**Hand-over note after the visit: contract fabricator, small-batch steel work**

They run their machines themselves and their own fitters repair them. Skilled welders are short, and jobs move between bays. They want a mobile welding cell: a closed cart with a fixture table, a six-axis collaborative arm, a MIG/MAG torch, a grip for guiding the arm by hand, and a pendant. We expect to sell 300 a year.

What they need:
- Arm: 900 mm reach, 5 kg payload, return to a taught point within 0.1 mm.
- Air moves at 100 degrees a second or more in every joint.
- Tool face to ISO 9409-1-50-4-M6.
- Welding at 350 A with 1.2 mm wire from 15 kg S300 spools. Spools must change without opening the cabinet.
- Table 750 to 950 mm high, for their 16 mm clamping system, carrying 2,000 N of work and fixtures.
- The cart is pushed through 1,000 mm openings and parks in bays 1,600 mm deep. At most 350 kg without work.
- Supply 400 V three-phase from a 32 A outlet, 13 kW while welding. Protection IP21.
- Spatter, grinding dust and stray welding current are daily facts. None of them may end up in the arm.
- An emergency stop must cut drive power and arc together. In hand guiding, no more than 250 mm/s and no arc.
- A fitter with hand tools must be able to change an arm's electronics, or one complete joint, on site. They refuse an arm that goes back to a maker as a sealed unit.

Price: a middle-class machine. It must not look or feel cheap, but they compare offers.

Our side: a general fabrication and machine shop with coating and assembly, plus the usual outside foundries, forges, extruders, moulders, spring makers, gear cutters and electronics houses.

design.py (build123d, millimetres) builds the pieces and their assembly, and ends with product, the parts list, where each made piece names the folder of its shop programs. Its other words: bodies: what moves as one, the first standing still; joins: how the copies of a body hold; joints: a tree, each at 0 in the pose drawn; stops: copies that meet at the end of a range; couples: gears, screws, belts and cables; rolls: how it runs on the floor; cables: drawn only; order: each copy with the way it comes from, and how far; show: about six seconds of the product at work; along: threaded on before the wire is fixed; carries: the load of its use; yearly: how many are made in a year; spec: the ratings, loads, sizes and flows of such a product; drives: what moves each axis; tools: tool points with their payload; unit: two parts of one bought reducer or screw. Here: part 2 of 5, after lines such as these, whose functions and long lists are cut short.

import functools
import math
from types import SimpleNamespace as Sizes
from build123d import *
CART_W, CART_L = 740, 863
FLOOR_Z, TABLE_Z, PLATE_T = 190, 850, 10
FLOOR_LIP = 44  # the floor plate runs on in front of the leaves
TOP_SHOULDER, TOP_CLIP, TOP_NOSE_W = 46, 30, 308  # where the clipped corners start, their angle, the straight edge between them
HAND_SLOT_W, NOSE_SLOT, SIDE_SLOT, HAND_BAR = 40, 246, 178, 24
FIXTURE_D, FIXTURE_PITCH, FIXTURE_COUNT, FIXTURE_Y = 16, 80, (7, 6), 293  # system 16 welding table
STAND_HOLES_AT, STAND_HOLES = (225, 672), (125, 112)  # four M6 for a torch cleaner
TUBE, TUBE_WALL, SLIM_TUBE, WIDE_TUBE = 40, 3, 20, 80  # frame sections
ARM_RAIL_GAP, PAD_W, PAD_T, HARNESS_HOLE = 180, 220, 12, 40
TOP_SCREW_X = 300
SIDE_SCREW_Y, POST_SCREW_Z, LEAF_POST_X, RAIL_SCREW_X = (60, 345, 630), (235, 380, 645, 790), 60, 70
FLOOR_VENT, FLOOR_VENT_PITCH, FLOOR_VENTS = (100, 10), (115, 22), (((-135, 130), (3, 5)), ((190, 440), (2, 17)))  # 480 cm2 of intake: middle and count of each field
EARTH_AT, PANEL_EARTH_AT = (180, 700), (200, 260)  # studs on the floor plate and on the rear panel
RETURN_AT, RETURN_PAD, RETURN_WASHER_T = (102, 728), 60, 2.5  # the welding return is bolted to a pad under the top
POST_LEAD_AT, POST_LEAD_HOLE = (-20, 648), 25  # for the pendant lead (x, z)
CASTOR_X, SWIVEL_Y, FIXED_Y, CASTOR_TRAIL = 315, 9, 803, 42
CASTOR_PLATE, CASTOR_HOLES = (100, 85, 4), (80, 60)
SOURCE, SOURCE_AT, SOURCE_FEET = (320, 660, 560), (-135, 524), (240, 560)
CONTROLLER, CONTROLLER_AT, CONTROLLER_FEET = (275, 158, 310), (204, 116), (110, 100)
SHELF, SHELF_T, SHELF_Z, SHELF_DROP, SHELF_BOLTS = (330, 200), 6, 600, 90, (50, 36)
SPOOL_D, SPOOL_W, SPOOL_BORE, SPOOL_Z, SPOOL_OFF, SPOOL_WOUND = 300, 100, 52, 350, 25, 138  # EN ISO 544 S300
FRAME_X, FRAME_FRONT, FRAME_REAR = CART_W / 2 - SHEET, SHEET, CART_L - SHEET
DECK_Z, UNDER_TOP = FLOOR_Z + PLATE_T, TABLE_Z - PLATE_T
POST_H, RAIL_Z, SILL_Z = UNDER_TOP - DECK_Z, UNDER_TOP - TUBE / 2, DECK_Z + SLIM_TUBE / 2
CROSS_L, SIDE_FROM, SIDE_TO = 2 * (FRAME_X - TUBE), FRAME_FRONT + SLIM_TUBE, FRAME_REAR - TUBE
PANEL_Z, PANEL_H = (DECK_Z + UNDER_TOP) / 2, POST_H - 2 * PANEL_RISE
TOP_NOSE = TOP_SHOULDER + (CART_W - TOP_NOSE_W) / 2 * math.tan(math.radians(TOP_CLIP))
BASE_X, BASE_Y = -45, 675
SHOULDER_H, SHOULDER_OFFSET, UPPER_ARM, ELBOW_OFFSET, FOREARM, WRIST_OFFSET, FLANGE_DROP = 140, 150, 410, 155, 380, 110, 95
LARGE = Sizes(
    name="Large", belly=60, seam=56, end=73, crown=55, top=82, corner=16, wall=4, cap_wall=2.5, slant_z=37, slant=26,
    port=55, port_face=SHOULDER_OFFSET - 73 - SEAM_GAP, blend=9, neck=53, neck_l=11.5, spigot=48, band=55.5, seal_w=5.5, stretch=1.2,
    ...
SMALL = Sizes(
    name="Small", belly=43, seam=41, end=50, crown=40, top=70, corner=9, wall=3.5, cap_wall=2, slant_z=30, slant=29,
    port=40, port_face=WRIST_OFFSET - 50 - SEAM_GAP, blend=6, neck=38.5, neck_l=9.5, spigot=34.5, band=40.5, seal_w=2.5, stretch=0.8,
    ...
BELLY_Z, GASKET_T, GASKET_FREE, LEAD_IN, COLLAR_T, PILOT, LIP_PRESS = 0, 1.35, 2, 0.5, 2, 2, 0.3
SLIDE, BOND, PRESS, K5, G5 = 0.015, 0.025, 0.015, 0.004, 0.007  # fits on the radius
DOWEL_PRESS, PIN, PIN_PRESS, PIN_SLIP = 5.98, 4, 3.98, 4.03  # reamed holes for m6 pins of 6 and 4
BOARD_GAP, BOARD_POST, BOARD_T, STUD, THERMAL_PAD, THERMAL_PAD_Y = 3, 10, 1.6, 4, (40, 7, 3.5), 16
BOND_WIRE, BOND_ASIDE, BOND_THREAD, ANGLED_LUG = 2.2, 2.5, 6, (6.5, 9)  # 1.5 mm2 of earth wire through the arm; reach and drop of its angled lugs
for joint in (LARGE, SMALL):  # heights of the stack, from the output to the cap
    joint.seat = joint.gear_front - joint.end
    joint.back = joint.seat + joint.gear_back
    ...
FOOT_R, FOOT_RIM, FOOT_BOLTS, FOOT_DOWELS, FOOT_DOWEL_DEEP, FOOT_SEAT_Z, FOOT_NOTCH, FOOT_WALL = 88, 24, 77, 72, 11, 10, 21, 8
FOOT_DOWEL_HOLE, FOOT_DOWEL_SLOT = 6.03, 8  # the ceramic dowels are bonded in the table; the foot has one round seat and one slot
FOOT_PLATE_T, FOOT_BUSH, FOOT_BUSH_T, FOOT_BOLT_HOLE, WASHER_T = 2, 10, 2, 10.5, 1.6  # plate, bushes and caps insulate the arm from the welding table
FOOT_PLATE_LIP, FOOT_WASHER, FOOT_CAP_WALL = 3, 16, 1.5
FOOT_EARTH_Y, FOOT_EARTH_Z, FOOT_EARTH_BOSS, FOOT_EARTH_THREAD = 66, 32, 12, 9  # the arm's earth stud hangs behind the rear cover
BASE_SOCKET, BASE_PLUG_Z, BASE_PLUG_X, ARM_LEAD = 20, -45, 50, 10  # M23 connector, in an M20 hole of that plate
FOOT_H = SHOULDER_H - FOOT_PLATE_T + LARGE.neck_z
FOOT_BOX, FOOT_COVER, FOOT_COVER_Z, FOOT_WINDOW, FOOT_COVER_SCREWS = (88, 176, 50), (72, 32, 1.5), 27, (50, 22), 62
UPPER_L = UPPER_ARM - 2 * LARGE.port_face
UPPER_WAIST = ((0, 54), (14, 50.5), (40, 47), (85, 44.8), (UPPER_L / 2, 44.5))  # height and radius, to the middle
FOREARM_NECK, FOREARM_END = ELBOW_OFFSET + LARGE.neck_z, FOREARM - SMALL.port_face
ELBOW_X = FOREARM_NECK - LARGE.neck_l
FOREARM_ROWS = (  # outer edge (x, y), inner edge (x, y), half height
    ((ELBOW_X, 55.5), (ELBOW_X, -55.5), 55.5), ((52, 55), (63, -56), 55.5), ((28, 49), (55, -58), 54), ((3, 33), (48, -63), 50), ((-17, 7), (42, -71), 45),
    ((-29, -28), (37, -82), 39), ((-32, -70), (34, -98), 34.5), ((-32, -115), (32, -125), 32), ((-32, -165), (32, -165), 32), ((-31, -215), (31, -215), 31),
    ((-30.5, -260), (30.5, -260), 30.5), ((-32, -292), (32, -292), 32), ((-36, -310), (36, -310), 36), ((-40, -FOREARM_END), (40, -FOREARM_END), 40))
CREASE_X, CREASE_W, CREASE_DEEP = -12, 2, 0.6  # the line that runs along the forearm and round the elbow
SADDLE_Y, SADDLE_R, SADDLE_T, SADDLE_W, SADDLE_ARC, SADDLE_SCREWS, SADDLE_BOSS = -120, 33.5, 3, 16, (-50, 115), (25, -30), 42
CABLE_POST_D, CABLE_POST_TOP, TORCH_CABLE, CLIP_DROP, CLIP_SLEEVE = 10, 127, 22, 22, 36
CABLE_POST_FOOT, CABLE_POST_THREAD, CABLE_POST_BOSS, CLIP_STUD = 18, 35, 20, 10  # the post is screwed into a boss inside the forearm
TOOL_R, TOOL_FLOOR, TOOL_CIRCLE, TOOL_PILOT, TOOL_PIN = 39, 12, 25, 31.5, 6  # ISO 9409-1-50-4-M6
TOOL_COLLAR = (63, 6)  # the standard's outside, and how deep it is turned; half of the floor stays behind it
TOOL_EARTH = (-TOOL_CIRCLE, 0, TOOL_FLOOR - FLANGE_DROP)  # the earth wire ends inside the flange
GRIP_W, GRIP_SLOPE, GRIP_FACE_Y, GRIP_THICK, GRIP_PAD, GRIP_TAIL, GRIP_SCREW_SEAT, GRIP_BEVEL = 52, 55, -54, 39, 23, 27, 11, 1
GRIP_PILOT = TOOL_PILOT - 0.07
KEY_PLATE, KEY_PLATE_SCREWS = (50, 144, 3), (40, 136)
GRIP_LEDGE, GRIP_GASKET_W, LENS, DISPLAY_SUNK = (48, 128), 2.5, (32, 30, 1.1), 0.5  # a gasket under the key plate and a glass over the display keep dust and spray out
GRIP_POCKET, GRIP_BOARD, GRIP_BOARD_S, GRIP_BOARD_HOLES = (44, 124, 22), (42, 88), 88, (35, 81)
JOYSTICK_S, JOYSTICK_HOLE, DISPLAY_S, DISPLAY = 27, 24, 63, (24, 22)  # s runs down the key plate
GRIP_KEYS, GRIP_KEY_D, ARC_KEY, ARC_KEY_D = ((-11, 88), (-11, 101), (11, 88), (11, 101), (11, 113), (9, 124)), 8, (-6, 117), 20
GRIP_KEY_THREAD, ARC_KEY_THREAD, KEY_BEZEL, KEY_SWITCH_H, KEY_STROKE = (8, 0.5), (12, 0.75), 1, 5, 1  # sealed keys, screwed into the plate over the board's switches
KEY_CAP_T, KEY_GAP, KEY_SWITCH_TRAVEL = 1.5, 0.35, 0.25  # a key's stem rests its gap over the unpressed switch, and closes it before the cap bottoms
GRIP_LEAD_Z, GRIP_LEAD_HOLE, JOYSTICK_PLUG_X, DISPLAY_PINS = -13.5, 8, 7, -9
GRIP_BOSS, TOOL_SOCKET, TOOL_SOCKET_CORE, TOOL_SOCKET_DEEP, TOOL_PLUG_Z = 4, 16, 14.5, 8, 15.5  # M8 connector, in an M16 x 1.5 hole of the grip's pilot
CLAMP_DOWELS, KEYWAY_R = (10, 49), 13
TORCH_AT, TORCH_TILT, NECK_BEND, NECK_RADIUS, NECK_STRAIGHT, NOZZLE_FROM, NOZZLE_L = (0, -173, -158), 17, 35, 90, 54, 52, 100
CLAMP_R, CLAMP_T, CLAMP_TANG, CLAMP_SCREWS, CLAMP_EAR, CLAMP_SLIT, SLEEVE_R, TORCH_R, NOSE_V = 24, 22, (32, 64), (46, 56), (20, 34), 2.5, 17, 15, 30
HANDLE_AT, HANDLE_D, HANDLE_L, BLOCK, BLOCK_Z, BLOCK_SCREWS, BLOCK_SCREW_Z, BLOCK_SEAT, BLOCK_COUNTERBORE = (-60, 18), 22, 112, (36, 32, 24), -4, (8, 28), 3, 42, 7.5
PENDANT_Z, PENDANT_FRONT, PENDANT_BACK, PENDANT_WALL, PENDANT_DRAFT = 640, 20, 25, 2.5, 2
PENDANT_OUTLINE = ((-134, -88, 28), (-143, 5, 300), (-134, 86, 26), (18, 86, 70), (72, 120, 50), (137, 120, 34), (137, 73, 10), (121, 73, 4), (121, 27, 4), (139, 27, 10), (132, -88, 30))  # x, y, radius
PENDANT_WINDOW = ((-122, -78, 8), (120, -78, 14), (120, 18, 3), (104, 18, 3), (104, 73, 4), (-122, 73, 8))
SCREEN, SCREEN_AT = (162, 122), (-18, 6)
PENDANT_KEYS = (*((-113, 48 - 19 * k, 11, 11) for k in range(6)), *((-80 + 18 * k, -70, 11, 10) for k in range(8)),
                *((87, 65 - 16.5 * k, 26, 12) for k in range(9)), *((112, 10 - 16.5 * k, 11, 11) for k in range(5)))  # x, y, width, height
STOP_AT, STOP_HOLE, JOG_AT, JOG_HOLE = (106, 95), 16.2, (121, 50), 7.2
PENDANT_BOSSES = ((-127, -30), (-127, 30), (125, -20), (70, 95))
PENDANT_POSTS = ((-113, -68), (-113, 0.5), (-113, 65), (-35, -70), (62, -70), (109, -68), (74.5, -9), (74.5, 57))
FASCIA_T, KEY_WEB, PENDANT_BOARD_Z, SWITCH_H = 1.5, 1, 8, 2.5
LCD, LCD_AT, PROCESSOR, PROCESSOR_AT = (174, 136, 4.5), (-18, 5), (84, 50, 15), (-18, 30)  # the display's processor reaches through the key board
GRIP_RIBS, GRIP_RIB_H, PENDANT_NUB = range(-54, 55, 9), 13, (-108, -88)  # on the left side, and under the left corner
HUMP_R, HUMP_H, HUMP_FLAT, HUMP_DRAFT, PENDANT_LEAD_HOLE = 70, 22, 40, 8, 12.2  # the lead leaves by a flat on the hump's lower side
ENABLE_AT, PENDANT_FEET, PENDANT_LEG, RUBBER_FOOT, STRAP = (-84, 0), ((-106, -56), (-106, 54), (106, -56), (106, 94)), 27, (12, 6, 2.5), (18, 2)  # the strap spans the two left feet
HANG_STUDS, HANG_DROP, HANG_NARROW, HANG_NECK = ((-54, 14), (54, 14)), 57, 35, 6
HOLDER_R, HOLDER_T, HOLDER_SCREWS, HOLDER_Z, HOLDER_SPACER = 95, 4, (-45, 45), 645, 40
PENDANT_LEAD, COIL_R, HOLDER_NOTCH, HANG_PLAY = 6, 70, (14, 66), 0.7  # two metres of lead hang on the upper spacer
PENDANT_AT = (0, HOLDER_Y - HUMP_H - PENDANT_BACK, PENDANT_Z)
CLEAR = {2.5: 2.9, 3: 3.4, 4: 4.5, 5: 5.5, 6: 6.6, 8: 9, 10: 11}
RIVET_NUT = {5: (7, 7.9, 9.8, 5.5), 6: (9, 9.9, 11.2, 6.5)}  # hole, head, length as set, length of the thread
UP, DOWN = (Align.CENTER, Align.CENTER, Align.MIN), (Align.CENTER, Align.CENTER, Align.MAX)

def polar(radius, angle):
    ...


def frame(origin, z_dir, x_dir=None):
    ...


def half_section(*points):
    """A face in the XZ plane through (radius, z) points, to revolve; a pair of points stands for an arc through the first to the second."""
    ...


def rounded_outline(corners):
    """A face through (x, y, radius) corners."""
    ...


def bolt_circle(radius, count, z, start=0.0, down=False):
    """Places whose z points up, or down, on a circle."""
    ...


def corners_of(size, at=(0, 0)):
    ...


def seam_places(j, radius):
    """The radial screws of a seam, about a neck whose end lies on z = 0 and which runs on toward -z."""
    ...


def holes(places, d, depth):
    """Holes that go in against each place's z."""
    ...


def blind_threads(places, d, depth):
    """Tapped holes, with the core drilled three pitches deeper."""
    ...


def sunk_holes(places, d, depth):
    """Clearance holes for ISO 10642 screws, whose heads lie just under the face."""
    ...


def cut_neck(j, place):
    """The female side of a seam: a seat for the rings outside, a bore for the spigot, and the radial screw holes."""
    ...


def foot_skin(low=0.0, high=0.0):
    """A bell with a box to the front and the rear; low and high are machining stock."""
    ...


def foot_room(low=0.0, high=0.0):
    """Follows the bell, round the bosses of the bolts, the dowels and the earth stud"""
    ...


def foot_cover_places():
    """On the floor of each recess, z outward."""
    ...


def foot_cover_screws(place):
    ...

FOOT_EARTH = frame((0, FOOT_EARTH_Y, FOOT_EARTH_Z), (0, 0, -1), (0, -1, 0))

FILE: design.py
def make_foot():
    with BuildPart() as foot:
        add(foot_skin())
        add(foot_room(), mode=Mode.SUBTRACT)
        cut_neck(LARGE, Pos(0, 0, FOOT_H))
        bolts = bolt_circle(FOOT_BOLTS, 4, FOOT_H - LARGE.neck_l, 45)
        holes(bolts, FOOT_BOLT_HOLE, FOOT_H)
        with BuildSketch(Plane.XY.offset(FOOT_SEAT_Z)):
            with PolarLocations(FOOT_BOLTS + 10, 4, 45):
                SlotCenterToCenter(20, FOOT_NOTCH)
        extrude(amount=FOOT_H, mode=Mode.SUBTRACT)
        blind_threads([FOOT_EARTH], 4, FOOT_EARTH_THREAD)
        holes(bolt_circle(FOOT_DOWELS, 1, 0, down=True), FOOT_DOWEL_HOLE, FOOT_DOWEL_DEEP)
        with BuildSketch(), Locations((-FOOT_DOWELS, 0)):
            SlotOverall(FOOT_DOWEL_SLOT, FOOT_DOWEL_HOLE)
        extrude(amount=FOOT_DOWEL_DEEP, mode=Mode.SUBTRACT)
        for place in foot_cover_places():
            with BuildSketch(Plane(place)):
                RectangleRounded(FOOT_COVER[0] + 0.6, FOOT_COVER[1] + 0.6, 4.3)
            extrude(amount=8, mode=Mode.SUBTRACT)
            with BuildSketch(Plane(place)):
                RectangleRounded(*FOOT_WINDOW, 5)
            extrude(amount=-10, mode=Mode.SUBTRACT)
            holes(foot_cover_screws(place), 3, 10)
    return foot.part


def make_foot_plate():
    # Bonded under the sole, and wider than it: it keeps the welding current out of the arm, and carries the base socket
    with BuildPart() as plate:
        with BuildSketch():
            Circle(FOOT_R + FOOT_PLATE_LIP)
            RectangleRounded(FOOT_BOX[0] + 2 * FOOT_PLATE_LIP, FOOT_BOX[1] + 6 + 2 * FOOT_PLATE_LIP, 8 + FOOT_PLATE_LIP)
            Circle(BASE_SOCKET / 2 + 0.2, mode=Mode.SUBTRACT)
            with PolarLocations(FOOT_BOLTS, 4, 45):
                Circle(FOOT_BOLT_HOLE / 2, mode=Mode.SUBTRACT)
            with PolarLocations(FOOT_DOWELS, 2):
                Circle(3.5, mode=Mode.SUBTRACT)
        extrude(amount=FOOT_PLATE_T)
    return plate.part


def shoulder_bush(bore, outside, length, flange, flange_t):
    """Bought: it keeps a screw off what it holds; its flange lies under z = 0."""
    with BuildPart() as bush:
        Cylinder(flange / 2, flange_t, align=DOWN)
        Cylinder(outside / 2, length, align=UP)
        Hole(bore / 2)
    return bush.part


def make_foot_cap():
    """Bought: it is stretched over a foot bolt's washer and the flange of its bush, down to the seat, so that no spatter reaches them."""
    high = FOOT_BUSH_T + WASHER_T + 8.4
    with BuildPart() as cap:
        Cylinder(FOOT_WASHER / 2 + FOOT_CAP_WALL, high + FOOT_CAP_WALL, align=UP)
        fillet(cap.edges().group_by(Axis.Z)[-1], FOOT_CAP_WALL)
        Cylinder(FOOT_WASHER / 2 - 0.2, high, align=UP, mode=Mode.SUBTRACT)
    return cap.part


def make_base_socket():
    """Bought: its flange lies under z = 0."""
    with BuildPart() as socket:
        revolve(half_section((0, -26), (11.5, -26), (11.5, -3), (14, -3), (14, 0), (BASE_SOCKET / 2, 0), (BASE_SOCKET / 2, 10), (7, 10), (7, 4), (0, 4)), Axis.Z)
    return socket.part


def make_base_plug():
    """Bought: angled toward +x, on the controller's lead."""
    outlet = frame((BASE_PLUG_X, 0, BASE_PLUG_Z), (1, 0, 0))
    with BuildPart() as plug:
        revolve(half_section((0, -26), (11.5, -26), (11.5, -16), (14, -16), (14, -33), (12, -33), (12, BASE_PLUG_Z - 12), (0, BASE_PLUG_Z - 12)), Axis.Z)
        with Locations(outlet):
            Cylinder(11, BASE_PLUG_X, align=DOWN)
        holes([outlet], ARM_LEAD + 0.4, 12)
    return plug.part


def make_foot_cover():
    with BuildPart() as cover:
        with BuildSketch():
            RectangleRounded(*FOOT_COVER[:2], 4)
        extrude(amount=FOOT_COVER[2])
        holes(foot_cover_screws(Pos(0, 0, FOOT_COVER[2])), CLEAR[3], FOOT_COVER[2])
    return cover.part


def upper_arm_section(less=0.0):
    """The waisted tube between its shoulders, or its inside."""
    points = [(r - less, z) for z, r in UPPER_WAIST] + [(r - less, UPPER_L - z) for z, r in UPPER_WAIST[-2::-1]]
    with BuildSketch(Plane.XZ) as section:
        with BuildLine():
            Spline(points)
            Polyline(points[-1], (0, UPPER_L), (0, 0), points[0])
        make_face()
    return section.sketch


def upper_arm_room(past=0.0):
    """Hollow, and narrower where the spigots take their threads."""
    bore, reach = LARGE.spigot - 8, LARGE.spigot_l + past
    with BuildPart() as room:
        revolve(upper_arm_section(LARGE.wall), Axis.Z)
        revolve(half_section((0, 0), (bore, 0), (bore, 3), (bore + 12, 33), (bore + 12, UPPER_L - 33), (bore, UPPER_L - 3), (bore, UPPER_L), (0, UPPER_L)), Axis.Z, mode=Mode.INTERSECT)
        with Locations((0, 0, -reach), (0, 0, UPPER_L)):
            Cylinder(bore, reach, align=UP)
    return room.part


def add_spigot(j, place):
    """The male side of a seam, from a shoulder on z = 0 toward -z."""
    r = j.spigot - SLIDE
    add(place * revolve(half_section((0, 0), (r, 0), (r, LEAD_IN - j.spigot_l), (r - LEAD_IN, -j.spigot_l), (0, -j.spigot_l)), Axis.Z, mode=Mode.PRIVATE))


UPPER_ENDS = (Location(), frame((0, 0, UPPER_L), (0, 0, -1), (1, 0, 0)))
WRIST_END = frame((0, -FOREARM_END, 0), (0, 1, 0), (0, 0, 1))
ELBOW_END = frame((FOREARM_NECK, 0, 0), (1, 0, 0), (0, 0, 1))


def upper_arm_threads():
    return [place * Rot(0, 0, 180) * at for place in UPPER_ENDS for at in seam_places(LARGE, LARGE.spigot)]


def forearm_threads():
    return [WRIST_END * Rot(0, 0, 90) * at for at in seam_places(SMALL, SMALL.spigot)]


def make_upper_arm():
    with BuildPart() as tube:
        revolve(upper_arm_section(), Axis.Z)
        for place in UPPER_ENDS:
            add_spigot(LARGE, place)
        add(upper_arm_room(1), mode=Mode.SUBTRACT)
        holes(upper_arm_threads(), LARGE.seam_m, 9)
    return tube.part


@functools.cache
def forearm_body(less=0.0, first=None, last=None):
    """The sweep through oval sections from the elbow to the wrist, a wall further in; first and last narrow its ends to these radii."""
    faces = []
    for up in (Vector(0, 0, 1), Vector(0, 0, -1)):
        arches = []
        for k, (outer, inner, high) in enumerate(FOREARM_ROWS):
            across, middle = Vector(inner) - Vector(outer), (Vector(inner) + Vector(outer)) / 2
            wide, high = across.length / 2 - less, high - less
            if first and k == 0:
                wide = high = first
            if last and k >= len(FOREARM_ROWS) - 3:
                wide = high = last
            points = [middle + across.normalized() * polar(wide, a)[0] + up * polar(high, a)[1] for a in range(0, 181, 15)]
            rise = up * high * math.radians(15)
            arches.append(Wire([Edge.make_spline(points, [rise, -rise], parameters=list(range(len(points))), scale=False)]))
        faces += Shell.make_loft(arches).faces()
    rims = ShapeList(edge for face in faces for edge in face.edges())
    ends = [rims.filter_by(lambda e: abs((e @ 0.5).X - ELBOW_X) < 0.01), rims.filter_by(lambda e: abs((e @ 0.5).Y + FOREARM_END) < 0.01)]
    return Solid(Shell(faces + [Face(Wire(end)) for end in ends]))


def forearm_room(past=0.0):
    with BuildPart() as room:
        add(forearm_body(LARGE.wall, LARGE.spigot - 3.5, SMALL.spigot - 7))
        with Locations(ELBOW_END * Pos(0, 0, past)):
            Cylinder(LARGE.spigot - 2, LARGE.neck_l + past + 1, align=DOWN)
        with Locations(WRIST_END * Pos(0, 0, 1)):
            Cylinder(SMALL.spigot - 7.5, SMALL.spigot_l + past + 1, align=DOWN)
        with Locations((0, SADDLE_Y, CABLE_POST_FOOT)):
            Cone(CABLE_POST_BOSS / 2, CABLE_POST_BOSS / 2 + 2, SADDLE_R - CABLE_POST_FOOT, align=UP, mode=Mode.SUBTRACT)
    return room.part


def forearm_skin():
    with BuildPart() as skin:
        add(forearm_body())
        with Locations(frame((0, SADDLE_Y, 0), (0, 1, 0), (1, 0, 0))):  # round seat of the saddle
            Cylinder(SADDLE_R, SADDLE_W)
        with BuildPart(mode=Mode.SUBTRACT):
            with Locations((CREASE_X, SADDLE_Y - SADDLE_W, 0)):
                Box(CREASE_W, FOREARM_END + SADDLE_Y - 30, 150, align=(Align.CENTER, Align.MAX, Align.CENTER))
            with Locations((CREASE_X, SADDLE_Y + SADDLE_W, 0)):
                Box(CREASE_W, 200, 150, align=(Align.CENTER, Align.MIN, Align.CENTER))
            add(forearm_body(CREASE_DEEP), mode=Mode.SUBTRACT)
    return skin.part


def saddle_screw_places(radius):
    return [frame((polar(radius, a)[0], 0, polar(radius, a)[1]), (polar(1, a)[0], 0, polar(1, a)[1]), (0, 1, 0)) for a in SADDLE_SCREWS]


def make_forearm():
    with BuildPart() as link:
        add(forearm_skin())
        with Locations(ELBOW_END):
            Cylinder(LARGE.neck, LARGE.neck_l, align=DOWN)
        add_spigot(SMALL, WRIST_END)
        add(forearm_room(1), mode=Mode.SUBTRACT)
        cut_neck(LARGE, ELBOW_END)
        holes(forearm_threads(), SMALL.seam_m, 8.5)
        holes([Pos(0, SADDLE_Y, 0) * at for at in saddle_screw_places(SADDLE_R)], 4, 8)
        holes([Pos(0, SADDLE_Y, SADDLE_R)], CABLE_POST_D, SADDLE_R)
    return link.part


def make_saddle():
    """Strap on the forearm's inner side, with a flat seat for the cable post's lock nut."""
    with BuildPart() as saddle:
        with BuildSketch(Plane.XZ) as outline:
            with BuildLine():
                arc = CenterArc((0, 0), SADDLE_R + SADDLE_T / 2, SADDLE_ARC[0], SADDLE_ARC[1] - SADDLE_ARC[0], mode=Mode.PRIVATE)
            SlotArc(arc, SADDLE_T)
            with Locations((0, SADDLE_R + 1)):
                Rectangle(SADDLE_W, SADDLE_BOSS - SADDLE_R - 1, align=(Align.CENTER, Align.MIN))
            fillet([v for v in outline.vertices() if abs(abs(v.X) - SADDLE_W / 2) < 0.01 and v.Y < SADDLE_BOSS - 1], 3.5)
        extrude(amount=SADDLE_W / 2, both=True)
        holes(saddle_screw_places(SADDLE_R + SADDLE_T), CLEAR[4], SADDLE_T + 1)
        holes([Pos(0, 0, SADDLE_BOSS)], CLEAR[CABLE_POST_D], SADDLE_BOSS - SADDLE_R + 1)
    return saddle.part


def make_cable_post():
    r, foot, top = CABLE_POST_D / 2, CABLE_POST_FOOT, CABLE_POST_TOP
    with BuildPart() as post:
        stud = [(2.3, top), (2.3, top + 2), (3, top + 2), (3, top + CLIP_STUD - 0.6), (2.4, top + CLIP_STUD), (0, top + CLIP_STUD)]  # M6, with its relief
        revolve(half_section((0, foot), (r - 1, foot), (r, foot + 1), (r, top), *stud), Axis.Z)
    return post.part


def make_cable_clip():
    """Bought: two-screw pipe clip with a rubber lining, an M6 boss and, toward the feeder, a sleeve that guards the cable against kinks."""
    with BuildPart() as clip:
        with BuildSketch(Plane.XZ):
            Circle(TORCH_CABLE / 2 + 4)
            RectangleRounded(TORCH_CABLE + 26, 6, 2)
        extrude(amount=8, both=True)
        with Locations(frame((0, 0, 0), (0, 1, 0))):
            Cylinder(TORCH_CABLE / 2 + 2, CLIP_SLEEVE, align=UP)
        with Locations((0, 0, -CLIP_DROP)):
            Cylinder(6, CLIP_DROP, align=UP)
        with Locations(*[(side * (TORCH_CABLE / 2 + 8.5), 0, 0) for side in (-1, 1)]):
            Cylinder(3.5, 12)
        holes([frame((0, CLIP_SLEEVE, 0), (0, 1, 0))], TORCH_CABLE + 0.4, CLIP_SLEEVE + 10)
        holes([frame((0, 0, -CLIP_DROP), (0, 0, -1))], 6, 10.5)
    return clip.part


def make_tool_flange():
    j, face = SMALL, -FLANGE_DROP
    root, floor = j.neck_z - j.neck_l, TOOL_FLOOR - FLANGE_DROP
    collar, step = TOOL_COLLAR[0] / 2, face + TOOL_COLLAR[1]
    with BuildPart() as flange:
        revolve(half_section((TOOL_PILOT / 2, floor), (TOOL_PILOT / 2, face + LEAD_IN), (TOOL_PILOT / 2 + LEAD_IN, face), (collar - LEAD_IN, face), (collar, face + LEAD_IN), (collar, step), (TOOL_R - 1, step), (TOOL_R, step + 1), (TOOL_R, root), (j.neck, root), (j.neck, j.neck_z),
                             (j.spigot + LEAD_IN, j.neck_z), (j.spigot, j.neck_z - LEAD_IN), (j.spigot, floor)), Axis.Z)
        sunk_holes([Pos(0, 0, j.neck_z) * at for at in seam_places(j, j.neck)], j.seam_m, j.neck - j.spigot + 1)
        holes(bolt_circle(TOOL_CIRCLE, 4, face, 45, down=True), 6, TOOL_FLOOR)
        holes(bolt_circle(TOOL_CIRCLE, 1, face, -90, down=True), TOOL_PIN, TOOL_FLOOR)
        blind_threads([Pos(*TOOL_EARTH)], 3, BOND_THREAD)
    return flange.part


# ---- Guiding grip and torch
TORCH = Pos(*TORCH_AT) * Rot(TORCH_TILT, 0, 0)  # z up the torch, y toward the grip
KEY_FACE = frame((0, GRIP_FACE_Y, 0), (0, -polar(1, GRIP_SLOPE)[1], polar(1, GRIP_SLOPE)[0]), (1, 0, 0))  # z out of the key plate, -y down along it
POCKET_S = KEY_PLATE[1] / 2
GRIP_BOARD_Z = BOARD_POST - GRIP_POCKET[2]


def on_keys(x, s, z=0.0):
    return KEY_FACE * Pos(x, -s, z)


def grip_outline():
    """Side view (y, z, radius): the pad under the flange, the slanted beam and the nose on the torch clamp."""
    def crossing(depth, start, way):
        line = Axis(on_keys(0, 0, -depth).position, -KEY_FACE.y_axis.direction)
        point = line.intersect(Plane(start, z_dir=way))
        return point.Y, point.Z
    nose = TORCH * Pos(0, NOSE_V, CLAMP_T / 2)
    return [(GRIP_TAIL, 0, 0), (GRIP_FACE_Y, 0, 0), (*crossing(0, nose.position, TORCH.y_axis.direction), 0), (nose.position.Y, nose.position.Z, 0),
            (*crossing(GRIP_THICK, nose.position, TORCH.z_axis.direction), 0), (*crossing(GRIP_THICK, (0, 0, -GRIP_PAD), (0, 0, 1)), 24), (GRIP_TAIL, -GRIP_PAD, 4)]


def clamp_screw_places(z):
    return [TORCH * frame((0, v, z), (0, 0, -1), (1, 0, 0)) for v in CLAMP_SCREWS]


def clamp_dowel_spots():
    return [(side * CLAMP_DOWELS[0], CLAMP_DOWELS[1]) for side in (-1, 1)]


def clamp_dowel_places():
    return [TORCH * frame((x, v, CLAMP_T / 2), (0, 0, -1), (1, 0, 0)) for x, v in clamp_dowel_spots()]


def block_screw_places(x):
    return [frame((x, v, BLOCK_SCREW_Z), (-1, 0, 0), (0, 1, 0)) for v in BLOCK_SCREWS]


def make_grip_body():
    with BuildPart() as body:
        extrude(Plane.YZ * rounded_outline(grip_outline()), GRIP_W / 2, both=True)
        chamfer([edge for side in body.faces().filter_by(Plane.YZ) for edge in side.edges() if edge.center().Z < -1], GRIP_BEVEL)
        Cylinder(GRIP_PILOT / 2, GRIP_BOSS, align=UP)
        chamfer(body.edges().group_by(Axis.Z)[-1], LEAD_IN)
        holes(bolt_circle(TOOL_CIRCLE, 4, 0, 45), CLEAR[6], 40)
        holes(bolt_circle(TOOL_CIRCLE, 4, -GRIP_SCREW_SEAT, 45), 11, 30)
        holes(bolt_circle(TOOL_CIRCLE, 1, 0, -90), DOWEL_PRESS, 6)
        with BuildSketch(Plane(on_keys(0, POCKET_S))):
            RectangleRounded(*GRIP_POCKET[:2], 4.5)
        extrude(amount=-GRIP_POCKET[2], mode=Mode.SUBTRACT)
        with BuildSketch(Plane(on_keys(0, POCKET_S))):
            RectangleRounded(*GRIP_LEDGE, 6.5)
        extrude(amount=-GASKET_T, mode=Mode.SUBTRACT)
        holes([Pos(0, 0, GRIP_BOSS)], TOOL_SOCKET, TOOL_SOCKET_DEEP)
        holes([Pos(0, 0, GRIP_BOSS)], TOOL_SOCKET_CORE, 23)  # the socket's lead comes down, and runs forward into the pocket
        holes([frame((0, -70, GRIP_LEAD_Z), (0, -1, 0))], GRIP_LEAD_HOLE, 70)
        blind_threads([on_keys(x, s) for x, s in corners_of(KEY_PLATE_SCREWS, (0, POCKET_S))], 3, 6)
        blind_threads([on_keys(x, s, -GRIP_POCKET[2]) for x, s in corners_of(GRIP_BOARD_HOLES, (0, GRIP_BOARD_S))], 3, 5)
        blind_threads(clamp_screw_places(CLAMP_T / 2), 5, 10)
        holes(clamp_dowel_places(), PIN_PRESS, 6)
    return body.part


def make_tool_socket():
    """Bought: with its lead to the grip board; its flange stands on z = 0."""
    with BuildPart() as socket:
        revolve(half_section((0, -6), (TOOL_SOCKET / 2, -6), (TOOL_SOCKET / 2, 0), (4, 0), (4, 10), (0, 10)), Axis.Z)
        with BuildSketch():
            RegularPolygon(9.5, 6, major_radius=False)
        extrude(amount=2)
    return socket.part


def make_tool_plug():
    """Bought: angled toward +x, on the last joint's lead."""
    with BuildPart() as plug:
        revolve(half_section((0, 10), (4, 10), (4, 4), (5.5, 4), (5.5, TOOL_PLUG_Z + 5), (0, TOOL_PLUG_Z + 5)), Axis.Z)
        with Locations(frame((0, 0, TOOL_PLUG_Z), (1, 0, 0))):
            Cylinder(4, 13, align=UP)
    return plug.part


def make_key_plate():
    with BuildPart() as plate:
        with BuildSketch():
            with Locations((0, -POCKET_S)):
                RectangleRounded(*KEY_PLATE[:2], 3)
            with Locations((0, -DISPLAY_S)):
                RectangleRounded(DISPLAY[0] + 0.6, DISPLAY[1] + 0.6, 1, mode=Mode.SUBTRACT)
            for (x, s), d in (((0, JOYSTICK_S), JOYSTICK_HOLE + 0.4), (ARC_KEY, ARC_KEY_THREAD[0]), *((key, GRIP_KEY_THREAD[0]) for key in GRIP_KEYS),
                              *((at, CLEAR[3]) for at in corners_of(KEY_PLATE_SCREWS, (0, POCKET_S)))):
                with Locations((x, -s)):
                    Circle(d / 2, mode=Mode.SUBTRACT)
        extrude(amount=KEY_PLATE[2])
    return plate.part


def make_grip_gasket():
    """Self-adhesive closed-cell foam on the ledge round the pocket; the key plate squeezes it by a third."""
    with BuildPart() as frame_of_foam:
        with BuildSketch():
            for less, mode in ((0.2, Mode.ADD), (0.2 + GRIP_GASKET_W, Mode.SUBTRACT)):
                RectangleRounded(GRIP_LEDGE[0] - 2 * less, GRIP_LEDGE[1] - 2 * less, 6.5 - less, mode=mode)
        extrude(amount=GASKET_FREE)
    return frame_of_foam.part


def make_display_glass():
    """Bought: with sealing tape round its rim."""
    with BuildPart() as glass:
        with BuildSketch():
            RectangleRounded(*LENS[:2], 2)
        extrude(amount=LENS[2])
    return glass.part


def make_grip_board():
    with BuildPart() as board:
        with BuildSketch():
            RectangleRounded(*GRIP_BOARD, 4)
            with Locations(*corners_of(GRIP_BOARD_HOLES)):
                Circle(1.6, mode=Mode.SUBTRACT)
        extrude(amount=BOARD_T)
    return board.part


KEY_H = KEY_PLATE[2] - GRIP_BOARD_Z - BOARD_T  # from the board to the outside of the key plate


def make_key_switch():
    """Bought: tact switch; its stem is drawn pressed"""
    with BuildPart() as switch:
        Box(6, 6, KEY_SWITCH_H - 1.5, align=UP)
        Cylinder(1.75, KEY_SWITCH_H - KEY_SWITCH_TRAVEL, align=UP)
    return switch.part


def key_bezel(d, barrel):
    """Bought: the fixed part of a sprung plunger with a diaphragm; it seals on the plate's face, z = 0."""
    with BuildPart() as bezel:
        Cylinder(d / 2 + KEY_BEZEL, 2 * KEY_BEZEL, align=UP)
        Cylinder(barrel / 2, KEY_PLATE[2] + 1, align=DOWN)
        holes([Pos(0, 0, 2 * KEY_BEZEL)], d + 0.1, KEY_BEZEL)
        Hole(1.55)
    return bezel.part


def grip_key(d):
    """Bought: the cap and stem of that plunger."""
    with BuildPart() as key:
        with Locations((0, 0, KEY_BEZEL + KEY_STROKE)):
            Cylinder(d / 2, KEY_CAP_T, align=UP)
            fillet(key.edges().group_by(Axis.Z)[-1], 1)
            Cylinder(1.5, KEY_BEZEL + KEY_STROKE + KEY_H - KEY_SWITCH_H - KEY_GAP, align=DOWN)
    return key.part


def make_grip_display():
    """Bought: OLED module on its pin header."""
    under = KEY_H - DISPLAY_SUNK - 4
    with BuildPart() as display:
        with Locations((0, 0, under)):
            Box(*DISPLAY, 4, align=UP)
        fillet(display.edges().filter_by(Axis.Z), 1)
        with Locations((0, DISPLAY_PINS, 0)):
            Box(10, 2.5, under, align=UP)
    return display.part


def make_joystick_base():
    """Bought: the square bezel with its gasket, and the threaded case."""
    with BuildPart() as base:
        with BuildSketch():
            RectangleRounded(40, 38, 3)
        extrude(amount=2.5)
        Cylinder(JOYSTICK_HOLE / 2, 15, align=DOWN)
    return base.part


def make_joystick_lever():
    """Bought: boot and lever."""
    with BuildPart() as lever:
        revolve(half_section((0, 2.5), (15, 2.5), (15, 7), (12.5, 9), (12.5, 13), (10, 15), (10, 19), (7, 23), (7, 27), ((10, 40), (7.5, 52)), ((4.4, 55.5), (0, 56.5))), Axis.Z)
    return lever.part


def clamp_outline():
    with BuildSketch() as outline:
        Circle(CLAMP_R)
        for (width, reach), way in ((CLAMP_TANG, 1), (CLAMP_EAR, -1)):
            with Locations((0, way * reach / 2)):
                RectangleRounded(width, reach, 2)
        pad, rear = -GRIP_W / 2, HANDLE_AT[1] + BLOCK[1] / 2  # for the handle's block
        add(rounded_outline([(0, rear, 0), (pad, rear, 1), (pad, 0, 2), (*polar(CLAMP_R, 203), 0), (0, 0, 0)]))
        fillet([v for v in outline.vertices() if abs(math.hypot(v.X, v.Y) - CLAMP_R) < 0.01 and (v.Y < -16 or v.X > 10)], 5)
        fillet(outline.vertices().sort_by_distance((-CLAMP_TANG[0] / 2, rear, 0))[0], 4.5)
    return outline.sketch


def make_torch_clamp():
    with BuildPart() as clamp:
        extrude(clamp_outline(), CLAMP_T / 2, both=True)
        Hole(SLEEVE_R)
        Box(CLAMP_SLIT, CLAMP_EAR[1] + 1, CLAMP_T, align=(Align.CENTER, Align.MAX, Align.CENTER), mode=Mode.SUBTRACT)
        holes([Pos(0, v, CLAMP_T / 2) for v in CLAMP_SCREWS], CLEAR[5], CLAMP_T)
        holes([PINCH], CLEAR[5], CLAMP_EAR[0] / 2)
        holes([PINCH], 5, CLAMP_EAR[0])
        blind_threads(block_screw_places(-GRIP_W / 2), 4, 9.5)
        holes([Pos(x, v, CLAMP_T / 2) for x, v in clamp_dowel_spots()], PIN_SLIP, CLAMP_T)
        holes([TORCH_KEY], PIN_SLIP, CLAMP_R - SLEEVE_R + 1)
    return clamp.part


PINCH = frame((-CLAMP_EAR[0] / 2, 5.5 - CLAMP_EAR[1], 0), (-1, 0, 0), (0, 1, 0))
TORCH_KEY = frame((CLAMP_R, 0, 0), (1, 0, 0), (0, 1, 0))  # a ceramic pin through clamp and sleeve stands in the torch's keyway


def make_torch_sleeve():
    """Keeps the welding current out of the wrist."""
    low, high = -CLAMP_T / 2, CLAMP_T / 2
    with BuildPart() as sleeve:
        revolve(half_section((TORCH_R, low), (SLEEVE_R - LEAD_IN, low), (SLEEVE_R, low + LEAD_IN), (SLEEVE_R, high), (SLEEVE_R + 2.5, high), (SLEEVE_R + 2.5, high + 2),
                             (TORCH_R + LEAD_IN, high + 2), (TORCH_R, high + 2 - LEAD_IN)), Axis.Z)
        Box(CLAMP_SLIT, 2 * SLEEVE_R, 2 * CLAMP_T, align=(Align.CENTER, Align.MAX, Align.CENTER), mode=Mode.SUBTRACT)
        holes([TORCH_KEY], PIN + 0.2, CLAMP_R - TORCH_R + 1)
    return sleeve.part


def make_torch_body():
    """Bought: machine torch body with its keyway and its cable sleeve."""
    with BuildPart() as body:
        revolve(half_section((8, -16), (TORCH_R - 1, -16), (TORCH_R, -15), (TORCH_R, 13), (19, 13), (19, 24), (17, 25), (17, 34), (18, 35), (18, 38), (17, 39), (16.5, 62), (17, 63), (17, 65), (16, 66),
                             (13, 145), (14, 146), (14, 150), (TORCH_CABLE / 2 + 0.2, 150), (TORCH_CABLE / 2 + 0.2, 120), (1.5, 120), (1.5, 4), (8, 4)), Axis.Z)
        with Locations((KEYWAY_R, 0, PIN)):
            Box(TORCH_R, PIN_SLIP, CLAMP_T, align=(Align.MIN, Align.CENTER, Align.MAX), mode=Mode.SUBTRACT)
    return body.part


NECK_PLACE = Pos(0, NECK_RADIUS, -NECK_STRAIGHT) * Rot(NECK_BEND, 0, 0) * Pos(0, -NECK_RADIUS, 0)  # where the bend ends; the wire runs toward -z


def make_torch_neck():
    """Bought: swan neck with its fluted nut and the tip holder."""
    with BuildPart() as neck:
        revolve(half_section((0, 3), (8, 3), (8, -16), (17, -16), (18, -17), (18, -37), (12, -44), (8, -44), (8, -NECK_STRAIGHT), (0, -NECK_STRAIGHT)), Axis.Z)
        with Locations(*bolt_circle(20, 8, -16)):
            Cylinder(3.5, 28, align=DOWN, mode=Mode.SUBTRACT)
        with BuildSketch(Plane.XY.offset(-NECK_STRAIGHT)):
            Circle(8)
        revolve(axis=Axis((0, NECK_RADIUS, -NECK_STRAIGHT), (1, 0, 0)), revolution_arc=NECK_BEND)
        end = -NOZZLE_FROM
        add(NECK_PLACE * revolve(half_section((0, 0), (8, 0), (8, end + 4), (10, end + 4), (10, end), (8, end), (8, end - 16), (6, end - 18), (6, end - 66), (4, end - 66), (4, end - 58), (0, end - 58)), Axis.Z, mode=Mode.PRIVATE))
    return neck.part


def make_nozzle():
    with BuildPart() as nozzle:
        revolve(half_section((8, 0), (10, 0), (10, -22), (9.3, -22), (9.3, -24), (10, -24), (10, -50), (9.3, -50), (9.3, -52), (10, -52), (10, -78), (7.5, -NOZZLE_L), (6.5, -NOZZLE_L), (8, -78)), Axis.Z)
    return nozzle.part


def make_contact_tip():
    with BuildPart() as tip:
        revolve(half_section((0.7, 7), (4, 7), (4, 0), (5, 0), (5, -18), (2.5, -32), (0.7, -32)), Axis.Z)
    return tip.part


def make_handle_block():
    (x, v), side = HANDLE_AT, -GRIP_W / 2
    with BuildPart() as block:
        with BuildSketch(Plane.XY.offset(BLOCK_Z)):
            with Locations((side, v)):
                RectangleRounded(side - x + BLOCK[0] / 2, BLOCK[1], 2, align=(Align.MAX, Align.CENTER))
        extrude(amount=BLOCK[2])
        with Locations((x + BLOCK[0] / 2, v, CLAMP_T / 2 - 1)):  # a step that clears the grip
            Box(BLOCK[0], 2 * BLOCK[1], BLOCK[2], align=(Align.MIN, Align.CENTER, Align.MIN), mode=Mode.SUBTRACT)
        holes([Pos(x, v, BLOCK_Z + BLOCK[2])], CLEAR[6], BLOCK[2])
        holes([Pos(x, v, BLOCK_Z + 10)], 11, 10)
        holes(block_screw_places(x - BLOCK[0] / 2), CLEAR[4], 2 * BLOCK[0])
        holes(block_screw_places(x - BLOCK[0] / 2), BLOCK_COUNTERBORE, side - BLOCK_SEAT - x + BLOCK[0] / 2)
    return block.part


def make_handle():
    r = HANDLE_D / 2
    with BuildPart() as handle:
        revolve(half_section((0, 0), (r + 1.5, 0), (r + 1.5, 4), (r, 5.5), (r, HANDLE_L - 8), ((r - 8 + 8 / math.sqrt(2), HANDLE_L - 8 + 8 / math.sqrt(2)), (r - 8, HANDLE_L)), (0, HANDLE_L)), Axis.Z)
        blind_threads([frame((0, 0, 0), (0, 0, -1))], 6, 18)
    return handle.part


# ---- Pendant
FASCIA_Z = PENDANT_FRONT - PENDANT_WALL - FASCIA_T
KEY_TOP, KEY_PLAY = PENDANT_BOARD_Z + BOARD_T + SWITCH_H, 0.5  # the tops of the switches, and the gap above them
HUMP_GLAND = Pos(0, -HUMP_FLAT, -PENDANT_BACK) * Rot(90 + HUMP_DRAFT, 0, 0) * Pos(0, -9.2)  # on the hump's flat, z outward

def pendant_outline(less=0.0):
    outline = rounded_outline(PENDANT_OUTLINE).face()
    return Face(outline.outer_wire().offset_2d(-less)) if less else outline


def window_outline(more=0.0):
    outline = rounded_outline(PENDANT_WINDOW).face()
    return Face(outline.outer_wire().offset_2d(more)) if more else outline


def grip_rib_spots():
    edge = pendant_outline(0.7).outer_wire()
    return [(min(v.X for v in edge.intersect(Axis((0, y, 0), (1, 0, 0)))), y) for y in GRIP_RIBS]


def shell_body(depth, less=0.0):
    """Half of the pendant, from the parting plane to z = depth, a wall further in."""
    with BuildPart() as half:
        extrude(pendant_outline(less), abs(depth) - less, taper=PENDANT_DRAFT)
        fillet(half.edges().group_by(Axis.Z)[-1], 6 - less)
        if not less:
            with Locations(*grip_rib_spots()):
                Cone(1.7, 1, GRIP_RIB_H, align=UP)
        if depth < 0:
            mirror(about=Plane.XY, mode=Mode.REPLACE)
    return half.part


def jog_hole():
    return Pos(*JOG_AT) * Rot(0, 90, 0) * Solid.make_cylinder(JOG_HOLE / 2, 10, Plane.XY.offset(-5))


def front_room():
    with BuildPart() as room:
        add(shell_body(PENDANT_FRONT, PENDANT_WALL))
        with Locations(*PENDANT_BOSSES):
            Cone(3, 3.2, PENDANT_FRONT, align=UP, mode=Mode.SUBTRACT)
        with Locations(*PENDANT_BOSSES):
            Cone(1.2, 1.1, 13, align=UP)
    return room.part


def front_openings():
    with BuildPart() as openings:
        extrude(Pos(0, 0, PENDANT_FRONT - PENDANT_WALL) * window_outline(), PENDANT_WALL + 1, dir=(0, 0, 1))
        with Locations((*STOP_AT, PENDANT_FRONT - PENDANT_WALL)):
            Cylinder(STOP_HOLE / 2, PENDANT_WALL + 1, align=UP)
    return openings.part


def make_pendant_front():
    with BuildPart() as shell:
        add(shell_body(PENDANT_FRONT))
        with Locations(PENDANT_NUB):
            Cone(3, 2.4, GRIP_RIB_H, align=UP)
        for hollow in (front_room(), front_openings(), jog_hole()):
            add(hollow, mode=Mode.SUBTRACT)
    return shell.part


def hump(less=0.0):
    inset = less * math.tan(math.radians(45 - HUMP_DRAFT / 2))
    with BuildPart() as dome:
        with BuildSketch(Plane.XY.offset(less - PENDANT_BACK)) as outline:
            Circle(HUMP_R - inset)
            with Locations((0, inset - HUMP_FLAT)):
                Rectangle(3 * HUMP_R, HUMP_R, align=(Align.CENTER, Align.MAX), mode=Mode.SUBTRACT)
            fillet(outline.vertices().group_by(Axis.Y)[0], 16 - less)
        extrude(amount=-HUMP_H, taper=HUMP_DRAFT)
        fillet(dome.edges().group_by(Axis.Z)[0], 5 - less)
    return dome.part


def pendant_legs():
    """Place and length; the left ones are shorter by the strap."""
    return [(x, y, PENDANT_LEG - STRAP[1] * (x < 0)) for x, y in PENDANT_FEET]


def back_skin():
    with BuildPart() as skin:
        add([shell_body(-PENDANT_BACK), hump()])
        for x, y, long in pendant_legs():
            with Locations((x, y, -PENDANT_BACK)):
                Cone(4.2, 6.5, long, align=DOWN)
    return skin.part


def back_room():
    inside = PENDANT_WALL - PENDANT_BACK
    with BuildPart() as room:
        add([shell_body(-PENDANT_BACK, PENDANT_WALL), hump(PENDANT_WALL)])
        for x, y, long in pendant_legs():
            with Locations((x, y, inside)):
                Cone(2.6, 4.2, long - 8, align=DOWN)
        with Locations(*PENDANT_BOSSES):
            Cone(5.2, 4.8, PENDANT_BACK, align=DOWN, mode=Mode.SUBTRACT)
        with Locations(*[(x, y, inside - HUMP_H) for x, y in HANG_STUDS]):
            Cone(4, 3.8, 11, align=UP, mode=Mode.SUBTRACT)
    return room.part


def back_posts():
    """They carry the key board."""
    with BuildPart() as posts:
        with Locations(*[(x, y, PENDANT_BOARD_Z) for x, y in PENDANT_POSTS]):
            Cone(3, 2.7, PENDANT_BOARD_Z + PENDANT_BACK - 1, align=DOWN)
            Cone(1.1, 1.2, 11, align=DOWN, mode=Mode.SUBTRACT)
    return posts.part


def back_openings():
    with BuildPart() as openings:
        pin = half_section((0, 0), (CLEAR[3] / 2, 0), (CLEAR[3] / 2, -PENDANT_WALL), (3.1, -PENDANT_WALL), (3.5, -PENDANT_BACK - 1), (0, -PENDANT_BACK - 1))
        add([Pos(x, y) * revolve(pin, Axis.Z, mode=Mode.PRIVATE) for x, y in PENDANT_BOSSES])
        with Locations((*ENABLE_AT, PENDANT_WALL - PENDANT_BACK)):
            Cylinder(STOP_HOLE / 2, PENDANT_WALL + 1, align=DOWN)
        with Locations(*[(x, y, -PENDANT_BACK - long) for x, y, long in pendant_legs()]):
            Cone(1.2, 1.1, 8.5, align=UP)
        with Locations(*[(x, y, PENDANT_WALL - PENDANT_BACK - HUMP_H + 11) for x, y in HANG_STUDS]):
            Cone(1.7, 1.55, 12 + PENDANT_WALL, align=DOWN)
    return openings.part


def moulded_back():
    with BuildPart() as shell:
        add(back_skin())
        add(back_room(), mode=Mode.SUBTRACT)
        add(back_posts())
        add([back_openings(), jog_hole()], mode=Mode.SUBTRACT)
    return shell.part


def make_pendant_back():
    with BuildPart() as shell:
        add(moulded_back())
        holes([HUMP_GLAND], PENDANT_LEAD_HOLE, PENDANT_WALL + 1)
    return shell.part


def make_fascia():
    with BuildPart() as fascia:
        with BuildSketch():
            add(window_outline(1.5))
            with Locations(SCREEN_AT):
                RectangleRounded(*SCREEN, 1, mode=Mode.SUBTRACT)
            for x, y, w, h in PENDANT_KEYS:
                with Locations((x, y)):
                    RectangleRounded(w + 0.8, h + 0.8, 2.4, mode=Mode.SUBTRACT)
        extrude(amount=FASCIA_T)
    return fascia.part


def make_keypad():
    """A U-shaped web under the fascia, with a key above it and a plunger below it for each switch."""
    with BuildPart() as mat:
        with BuildSketch():
            add(window_outline())
        extrude(amount=-KEY_WEB)
        for more, mode in ((4, Mode.ADD), (1, Mode.SUBTRACT)):  # a rib round the display stands on the board
            with BuildSketch():
                with Locations((LCD_AT[0], LCD_AT[1] + 20)):
                    RectangleRounded(LCD[0] + more, LCD[1] + 40 + more, 0.5 + more / 2)
                add(window_outline(), mode=Mode.INTERSECT)
            extrude(amount=PENDANT_BOARD_Z + BOARD_T - FASCIA_Z, mode=mode)
        with BuildSketch():
            for x, y, w, h in PENDANT_KEYS:
                with Locations((x, y)):
                    RectangleRounded(w, h, 2)
        extrude(amount=FASCIA_T + 1.5)
        with Locations(*[(x, y, -KEY_WEB) for x, y in key_switches()]):
            Cylinder(2, FASCIA_Z - KEY_WEB - KEY_TOP - KEY_PLAY, align=DOWN)
    return mat.part


def key_switches():
    """One under each key, two under each wide jog key."""
    return [(x + dx, y) for x, y, w, h in PENDANT_KEYS for dx in ((-6.5, 6.5) if w > 2 * h else (0,))]


def make_pendant_board():
    with BuildPart() as board:
        with BuildSketch():
            add(window_outline())
            with Locations(*PENDANT_POSTS):
                Circle(1.6, mode=Mode.SUBTRACT)
            with Locations(PROCESSOR_AT):
                RectangleRounded(PROCESSOR[0] + 6, PROCESSOR[1] + 6, 3, mode=Mode.SUBTRACT)
        extrude(amount=BOARD_T)
    return board.part


def make_pendant_display():
    """Bought: touch display, with its processor on its back; its face is z = 0."""
    with BuildPart() as display:
        with Locations(LCD_AT):
            Box(*LCD, align=DOWN)
        with Locations(PROCESSOR_AT):
            Box(*PROCESSOR, align=DOWN)
    return display.part


def make_enabling_switch():
    """Bought: rubber boot and contacts; the panel's face is z = 0."""
    with BuildPart() as switch:
        revolve(half_section((0, -22), (8, -22), (8, 0), (12, 0), (12, 4), (10, 6), (10, 12), ((6, 14.3), (0, 15))), Axis.Z)
    return switch.part


def make_rubber_foot():
    across, high, web = RUBBER_FOOT
    with BuildPart() as foot:
        revolve(half_section((1.6, 0), (across / 2, 0), (across / 2 - 1, high), (3.2, high), (3.2, web), (1.6, web)), Axis.Z)
    return foot.part


def make_hand_strap():
    """Bought: webbing with an eyelet at each end."""
    low, high = PENDANT_FEET[:2]
    with BuildPart() as strap:
        with BuildSketch():
            SlotCenterPoint((low[0], (low[1] + high[1]) / 2), high, STRAP[0])
            with Locations(low, high):
                Circle(1.6, mode=Mode.SUBTRACT)
        extrude(amount=-STRAP[1])
    return strap.part


def make_stop_button():
    """Bought: mushroom head, bezel and contacts; the panel's face is z = 0."""
    with BuildPart() as button:
        revolve(half_section((0, -26), (8, -26), (8, 0), (11, 0), (11, 3), (7, 3), (7, 6), (15, 6), (15, 12), ((9, 15), (0, 16))), Axis.Z)
    return button.part


def make_jog_encoder():
    """Bought: case and threaded bush; the wall's outside is z = 0."""
    with BuildPart() as case:
        with Locations((0, 0, -PENDANT_WALL - 0.3)):
            Box(12, 12, 7, align=DOWN)
            Cylinder(JOG_HOLE / 2 - 0.1, PENDANT_WALL + 6, align=UP)
        holes([Pos(0, 0, 6)], 6.06, 12)
    return case.part


def make_jog_wheel():
    """Bought: the encoder's shaft with its fluted wheel."""
    with BuildPart() as wheel:
        revolve(half_section((0, -5.9), (3, -5.9), (3, 6.5), (6.5, 6.5), (6.5, 2.5), (19, 2.5), (19, 15), (17, 17), (0, 17)), Axis.Z)
        with Locations(*bolt_circle(20.5, 12, 0)):
            Cylinder(2.5, 20, align=UP, mode=Mode.SUBTRACT)
    return wheel.part


def make_hang_stud():
    """Bought: shouldered keyhole screw for plastics; the cone under its head draws it into the slot."""
    with BuildPart() as stud:
        revolve(half_section((0, -10), (1.5, -10), (2, -8), (2, 0), (3, 0), (3, HANG_NECK), (5.5, HANG_NECK + 2.5), (5.5, HANG_NECK + 3.3), (0, HANG_NECK + 3.5)), Axis.Z)
    return stud.part


def make_pendant_holder():
    """A disc with two slots that widen toward its top; the pendant's lead is coiled behind it, and comes out through the notch."""
    rise, half = PENDANT_AT[2] - HOLDER_Z, 3 + HANG_PLAY / 2
    with BuildPart() as disc:
        with BuildSketch() as outline:
            Circle(HOLDER_R)
            with Locations((0, -HOLDER_R)):
                SlotOverall(2 * (HOLDER_R - HOLDER_NOTCH[1]), HOLDER_NOTCH[0], rotation=90, mode=Mode.SUBTRACT)
            for x, y in HANG_STUDS:
                out, low = math.copysign(1, x), y + rise + HANG_PLAY / 2
                slot = [(-half, 0, 0), (half, 0, 0), (half, HANG_NARROW, 10), (20, HANG_DROP + 10, 0), (20, HOLDER_R, 0), (-8, HOLDER_R, 0), (-8, HANG_DROP - 2, 10), (-half, HANG_NARROW, 10)]
                add(rounded_outline([(x + out * dx, low + dy, r) for dx, dy, r in slot]), mode=Mode.SUBTRACT)
                with Locations((x, low)):
                    Circle(half, mode=Mode.SUBTRACT)
            fillet([v for v in outline.vertices() if abs(math.hypot(v.X, v.Y) - HOLDER_R) < 0.01 and abs(v.Y) > 1], 2)
            with BuildLine():
                arc = CenterArc((0, 0), HOLDER_R - 16, 65, 50, mode=Mode.PRIVATE)
            SlotArc(arc, 14, mode=Mode.SUBTRACT)
        extrude(amount=-HOLDER_T)
        sunk_holes([Pos(0, y) for y in HOLDER_SCREWS], 5, HOLDER_T)
    return disc.part


# ---- Cart
def top_screws():
    return [(side * TOP_SCREW_X, y) for y in cross_rail_ys() for side in (-1, 1)]


def cross_rail_ys():
    return FRAME_FRONT + TUBE / 2, FRAME_REAR - TUBE / 2, BASE_Y - (ARM_RAIL_GAP + TUBE) / 2, BASE_Y + (ARM_RAIL_GAP + TUBE) / 2


def fixture_holes():
    return [Pos(0, FIXTURE_Y) * at for at in GridLocations(FIXTURE_PITCH, FIXTURE_PITCH, *FIXTURE_COUNT)]


def make_top_plate():
    """Blackened and oiled, not painted: the welding current runs through its face, to the pad that is welded under it. Its cut edges are dressed by hand."""
    half, nose = CART_W / 2, TOP_NOSE_W / 2
    with BuildPart() as top:
        with BuildSketch():
            add(rounded_outline([(-half, -TOP_SHOULDER, 6), (-nose, -TOP_NOSE, 10), (nose, -TOP_NOSE, 10), (half, -TOP_SHOULDER, 6), (half, CART_L, 24), (-half, CART_L, 24)]))
            with Locations((0, HAND_BAR + HAND_SLOT_W / 2 - TOP_NOSE)):
                RectangleRounded(NOSE_SLOT, HAND_SLOT_W, 6, mode=Mode.SUBTRACT)
            for side in (-1, 1):
                with Locations(Pos(side * (half + nose) / 2, -(TOP_SHOULDER + TOP_NOSE) / 2) * Rot(0, 0, side * TOP_CLIP) * Pos(side * 22, HAND_BAR + HAND_SLOT_W / 2 - 2)):
                    RectangleRounded(SIDE_SLOT, HAND_SLOT_W, 6, mode=Mode.SUBTRACT)
            with Locations(*fixture_holes()):
                Circle(FIXTURE_D / 2, mode=Mode.SUBTRACT)
            with Locations((BASE_X, BASE_Y)):
                Circle(HARNESS_HOLE / 2, mode=Mode.SUBTRACT)
                with PolarLocations(FOOT_BOLTS, 4, 45):
                    Circle(CLEAR[8] / 2, mode=Mode.SUBTRACT)
                with PolarLocations(FOOT_DOWELS, 2):
                    Circle(FOOT_DOWEL_HOLE / 2, mode=Mode.SUBTRACT)
            with Locations(*corners_of(STAND_HOLES, STAND_HOLES_AT)):
                Circle(3, mode=Mode.SUBTRACT)
        extrude(amount=-PLATE_T)
        sunk_holes([Pos(x, y) for x, y in top_screws()], 6, PLATE_T)
    return top.part


def castor_bolts():
    return ([at for side in (-1, 1) for at in corners_of(CASTOR_HOLES, (side * CASTOR_X, SWIVEL_Y))]
            + [at for side in (-1, 1) for at in corners_of(CASTOR_HOLES[::-1], (side * CASTOR_X, FIXED_Y))])


def unit_bolts():
    return corners_of(SOURCE_FEET, SOURCE_AT) + corners_of(CONTROLLER_FEET, CONTROLLER_AT)


def make_floor_plate():
    half = CART_W / 2
    with BuildPart() as floor:
        with BuildSketch():
            add(rounded_outline([(-half, -FLOOR_LIP, 20), (half, -FLOOR_LIP, 20), (half, CART_L, 2), (-half, CART_L, 2)]))
            for places, d in ((castor_bolts() + [EARTH_AT], 8), (unit_bolts(), CLEAR[8])):
                with Locations(*places):
                    Circle(d / 2, mode=Mode.SUBTRACT)
            for middle, count in FLOOR_VENTS:
                with Locations(middle), GridLocations(*FLOOR_VENT_PITCH, *count):
                    SlotOverall(*FLOOR_VENT, mode=Mode.SUBTRACT)
        extrude(amount=PLATE_T)
    return floor.part


def make_return_pad():
    # Welded all round; its face is left bare for the return lug
    with BuildPart() as pad:
        with BuildSketch():
            RectangleRounded(RETURN_PAD, RETURN_PAD, 6)
            Circle(5, mode=Mode.SUBTRACT)
        extrude(amount=-PAD_T)
    return pad.part


def make_arm_pad():
    # Between the arm rails, it takes the foot bolts, whose threads are cut in the welded frame from the template of the top's screws
    with BuildPart() as pad:
        with BuildSketch():
            RectangleRounded(PAD_W, ARM_RAIL_GAP, 2)
            Circle(HARNESS_HOLE / 2, mode=Mode.SUBTRACT)
            with PolarLocations(FOOT_BOLTS, 4, 45):
                Circle(4, mode=Mode.SUBTRACT)
        extrude(amount=-PAD_T)
    return pad.part


def frame_tube(size, length, drilled):
    """Hollow section about z. Each hole is (side, across, along, diameter) in one wall; the side is the wall's outward direction. 5 and 6 stand for a rivet nut's seat."""
    with BuildPart() as tube:
        with BuildSketch():
            RectangleRounded(*size, TUBE_WALL + 1)
            RectangleRounded(size[0] - 2 * TUBE_WALL, size[1] - 2 * TUBE_WALL, 1, mode=Mode.SUBTRACT)
        extrude(amount=length / 2, both=True)
        for (i, k), across, along, d in drilled:
            place = frame((i * size[0] / 2 if i else across, k * size[1] / 2 if k else across, along), (i, k, 0))
            if d in RIVET_NUT:
                d, head = RIVET_NUT[d][:2]
                with Locations(place):
                    Cone(d / 2, head / 2, (head - d) / 2, align=DOWN, mode=Mode.SUBTRACT)
            holes([place], d, TUBE_WALL + 0.5)
    return tube.part


RIGHT, LEFT, FRONT, REAR = (1, 0), (-1, 0), (0, -1), (0, 1)
POST_SCREWS = [z - PANEL_Z for z in POST_SCREW_Z]
REAR_POST_Z = (DECK_Z + UNDER_TOP - TUBE) / 2
LEAF_POST_Z = REAR_POST_Z + SLIM_TUBE / 2
SHELF_BOLT_Z = SHELF_Z - SHELF_DROP + 14 + SHELF_BOLTS[1] / 2
SIDE_MID = (SIDE_FROM + SIDE_TO) / 2
TUBES = {  # section, length, holes
    "front_post": ((TUBE, SLIM_TUBE), POST_H, [(FRONT, 0, z, 5) for z in POST_SCREWS]),
    "leaf_post": ((SLIM_TUBE, SLIM_TUBE), POST_H - TUBE - SLIM_TUBE, [(FRONT, 0, z - LEAF_POST_Z, 5) for z in POST_SCREW_Z]),
    "rear_post": ((TUBE, TUBE), POST_H, [(side, 0, z, 5) for side in (RIGHT, REAR, LEFT) for z in POST_SCREWS]),
    "centre_post": ((WIDE_TUBE, TUBE), POST_H, [(FRONT, 0, HOLDER_Z - PANEL_Z + z, 5) for z in HOLDER_SCREWS]
                    + [(side, POST_LEAD_AT[0], POST_LEAD_AT[1] - PANEL_Z, d) for side, d in ((FRONT, PENDANT_LEAD_HOLE), (REAR, POST_LEAD_HOLE))]),
    "feeder_post": ((WIDE_TUBE, TUBE), POST_H - TUBE, [(REAR, x, z - REAR_POST_Z, 6) for x, z in corners_of(SHELF_BOLTS, (0, SHELF_BOLT_Z)) + corners_of((SHELF_BOLTS[0], 70), (0, SPOOL_Z))]),
    "side_rail": ((TUBE, TUBE), SIDE_TO - SIDE_FROM, [(side, 0, y - SIDE_MID, 5) for side in (RIGHT, LEFT) for y in SIDE_SCREW_Y]),
    "side_sill": ((SLIM_TUBE, SLIM_TUBE), SIDE_TO - SIDE_FROM, [(side, 0, y - SIDE_MID, 5) for side in (RIGHT, LEFT) for y in SIDE_SCREW_Y]),
    "cross_rail": ((TUBE, TUBE), CROSS_L, [(RIGHT, 0, side * TOP_SCREW_X, 6) for side in (-1, 1)] + [(REAR, 0, side * RAIL_SCREW_X, 5) for side in (-1, 1)]),
    "front_sill": ((SLIM_TUBE, SLIM_TUBE), CROSS_L, []),
}


def make_front_post(): return frame_tube(*TUBES["front_post"])
def make_leaf_post(): return frame_tube(*TUBES["leaf_post"])
def make_rear_post(): return frame_tube(*TUBES["rear_post"])
def make_centre_post(): return frame_tube(*TUBES["centre_post"])
def make_feeder_post(): return frame_tube(*TUBES["feeder_post"])
def make_side_rail(): return frame_tube(*TUBES["side_rail"])
def make_side_sill(): return frame_tube(*TUBES["side_sill"])
def make_cross_rail(): return frame_tube(*TUBES["cross_rail"])
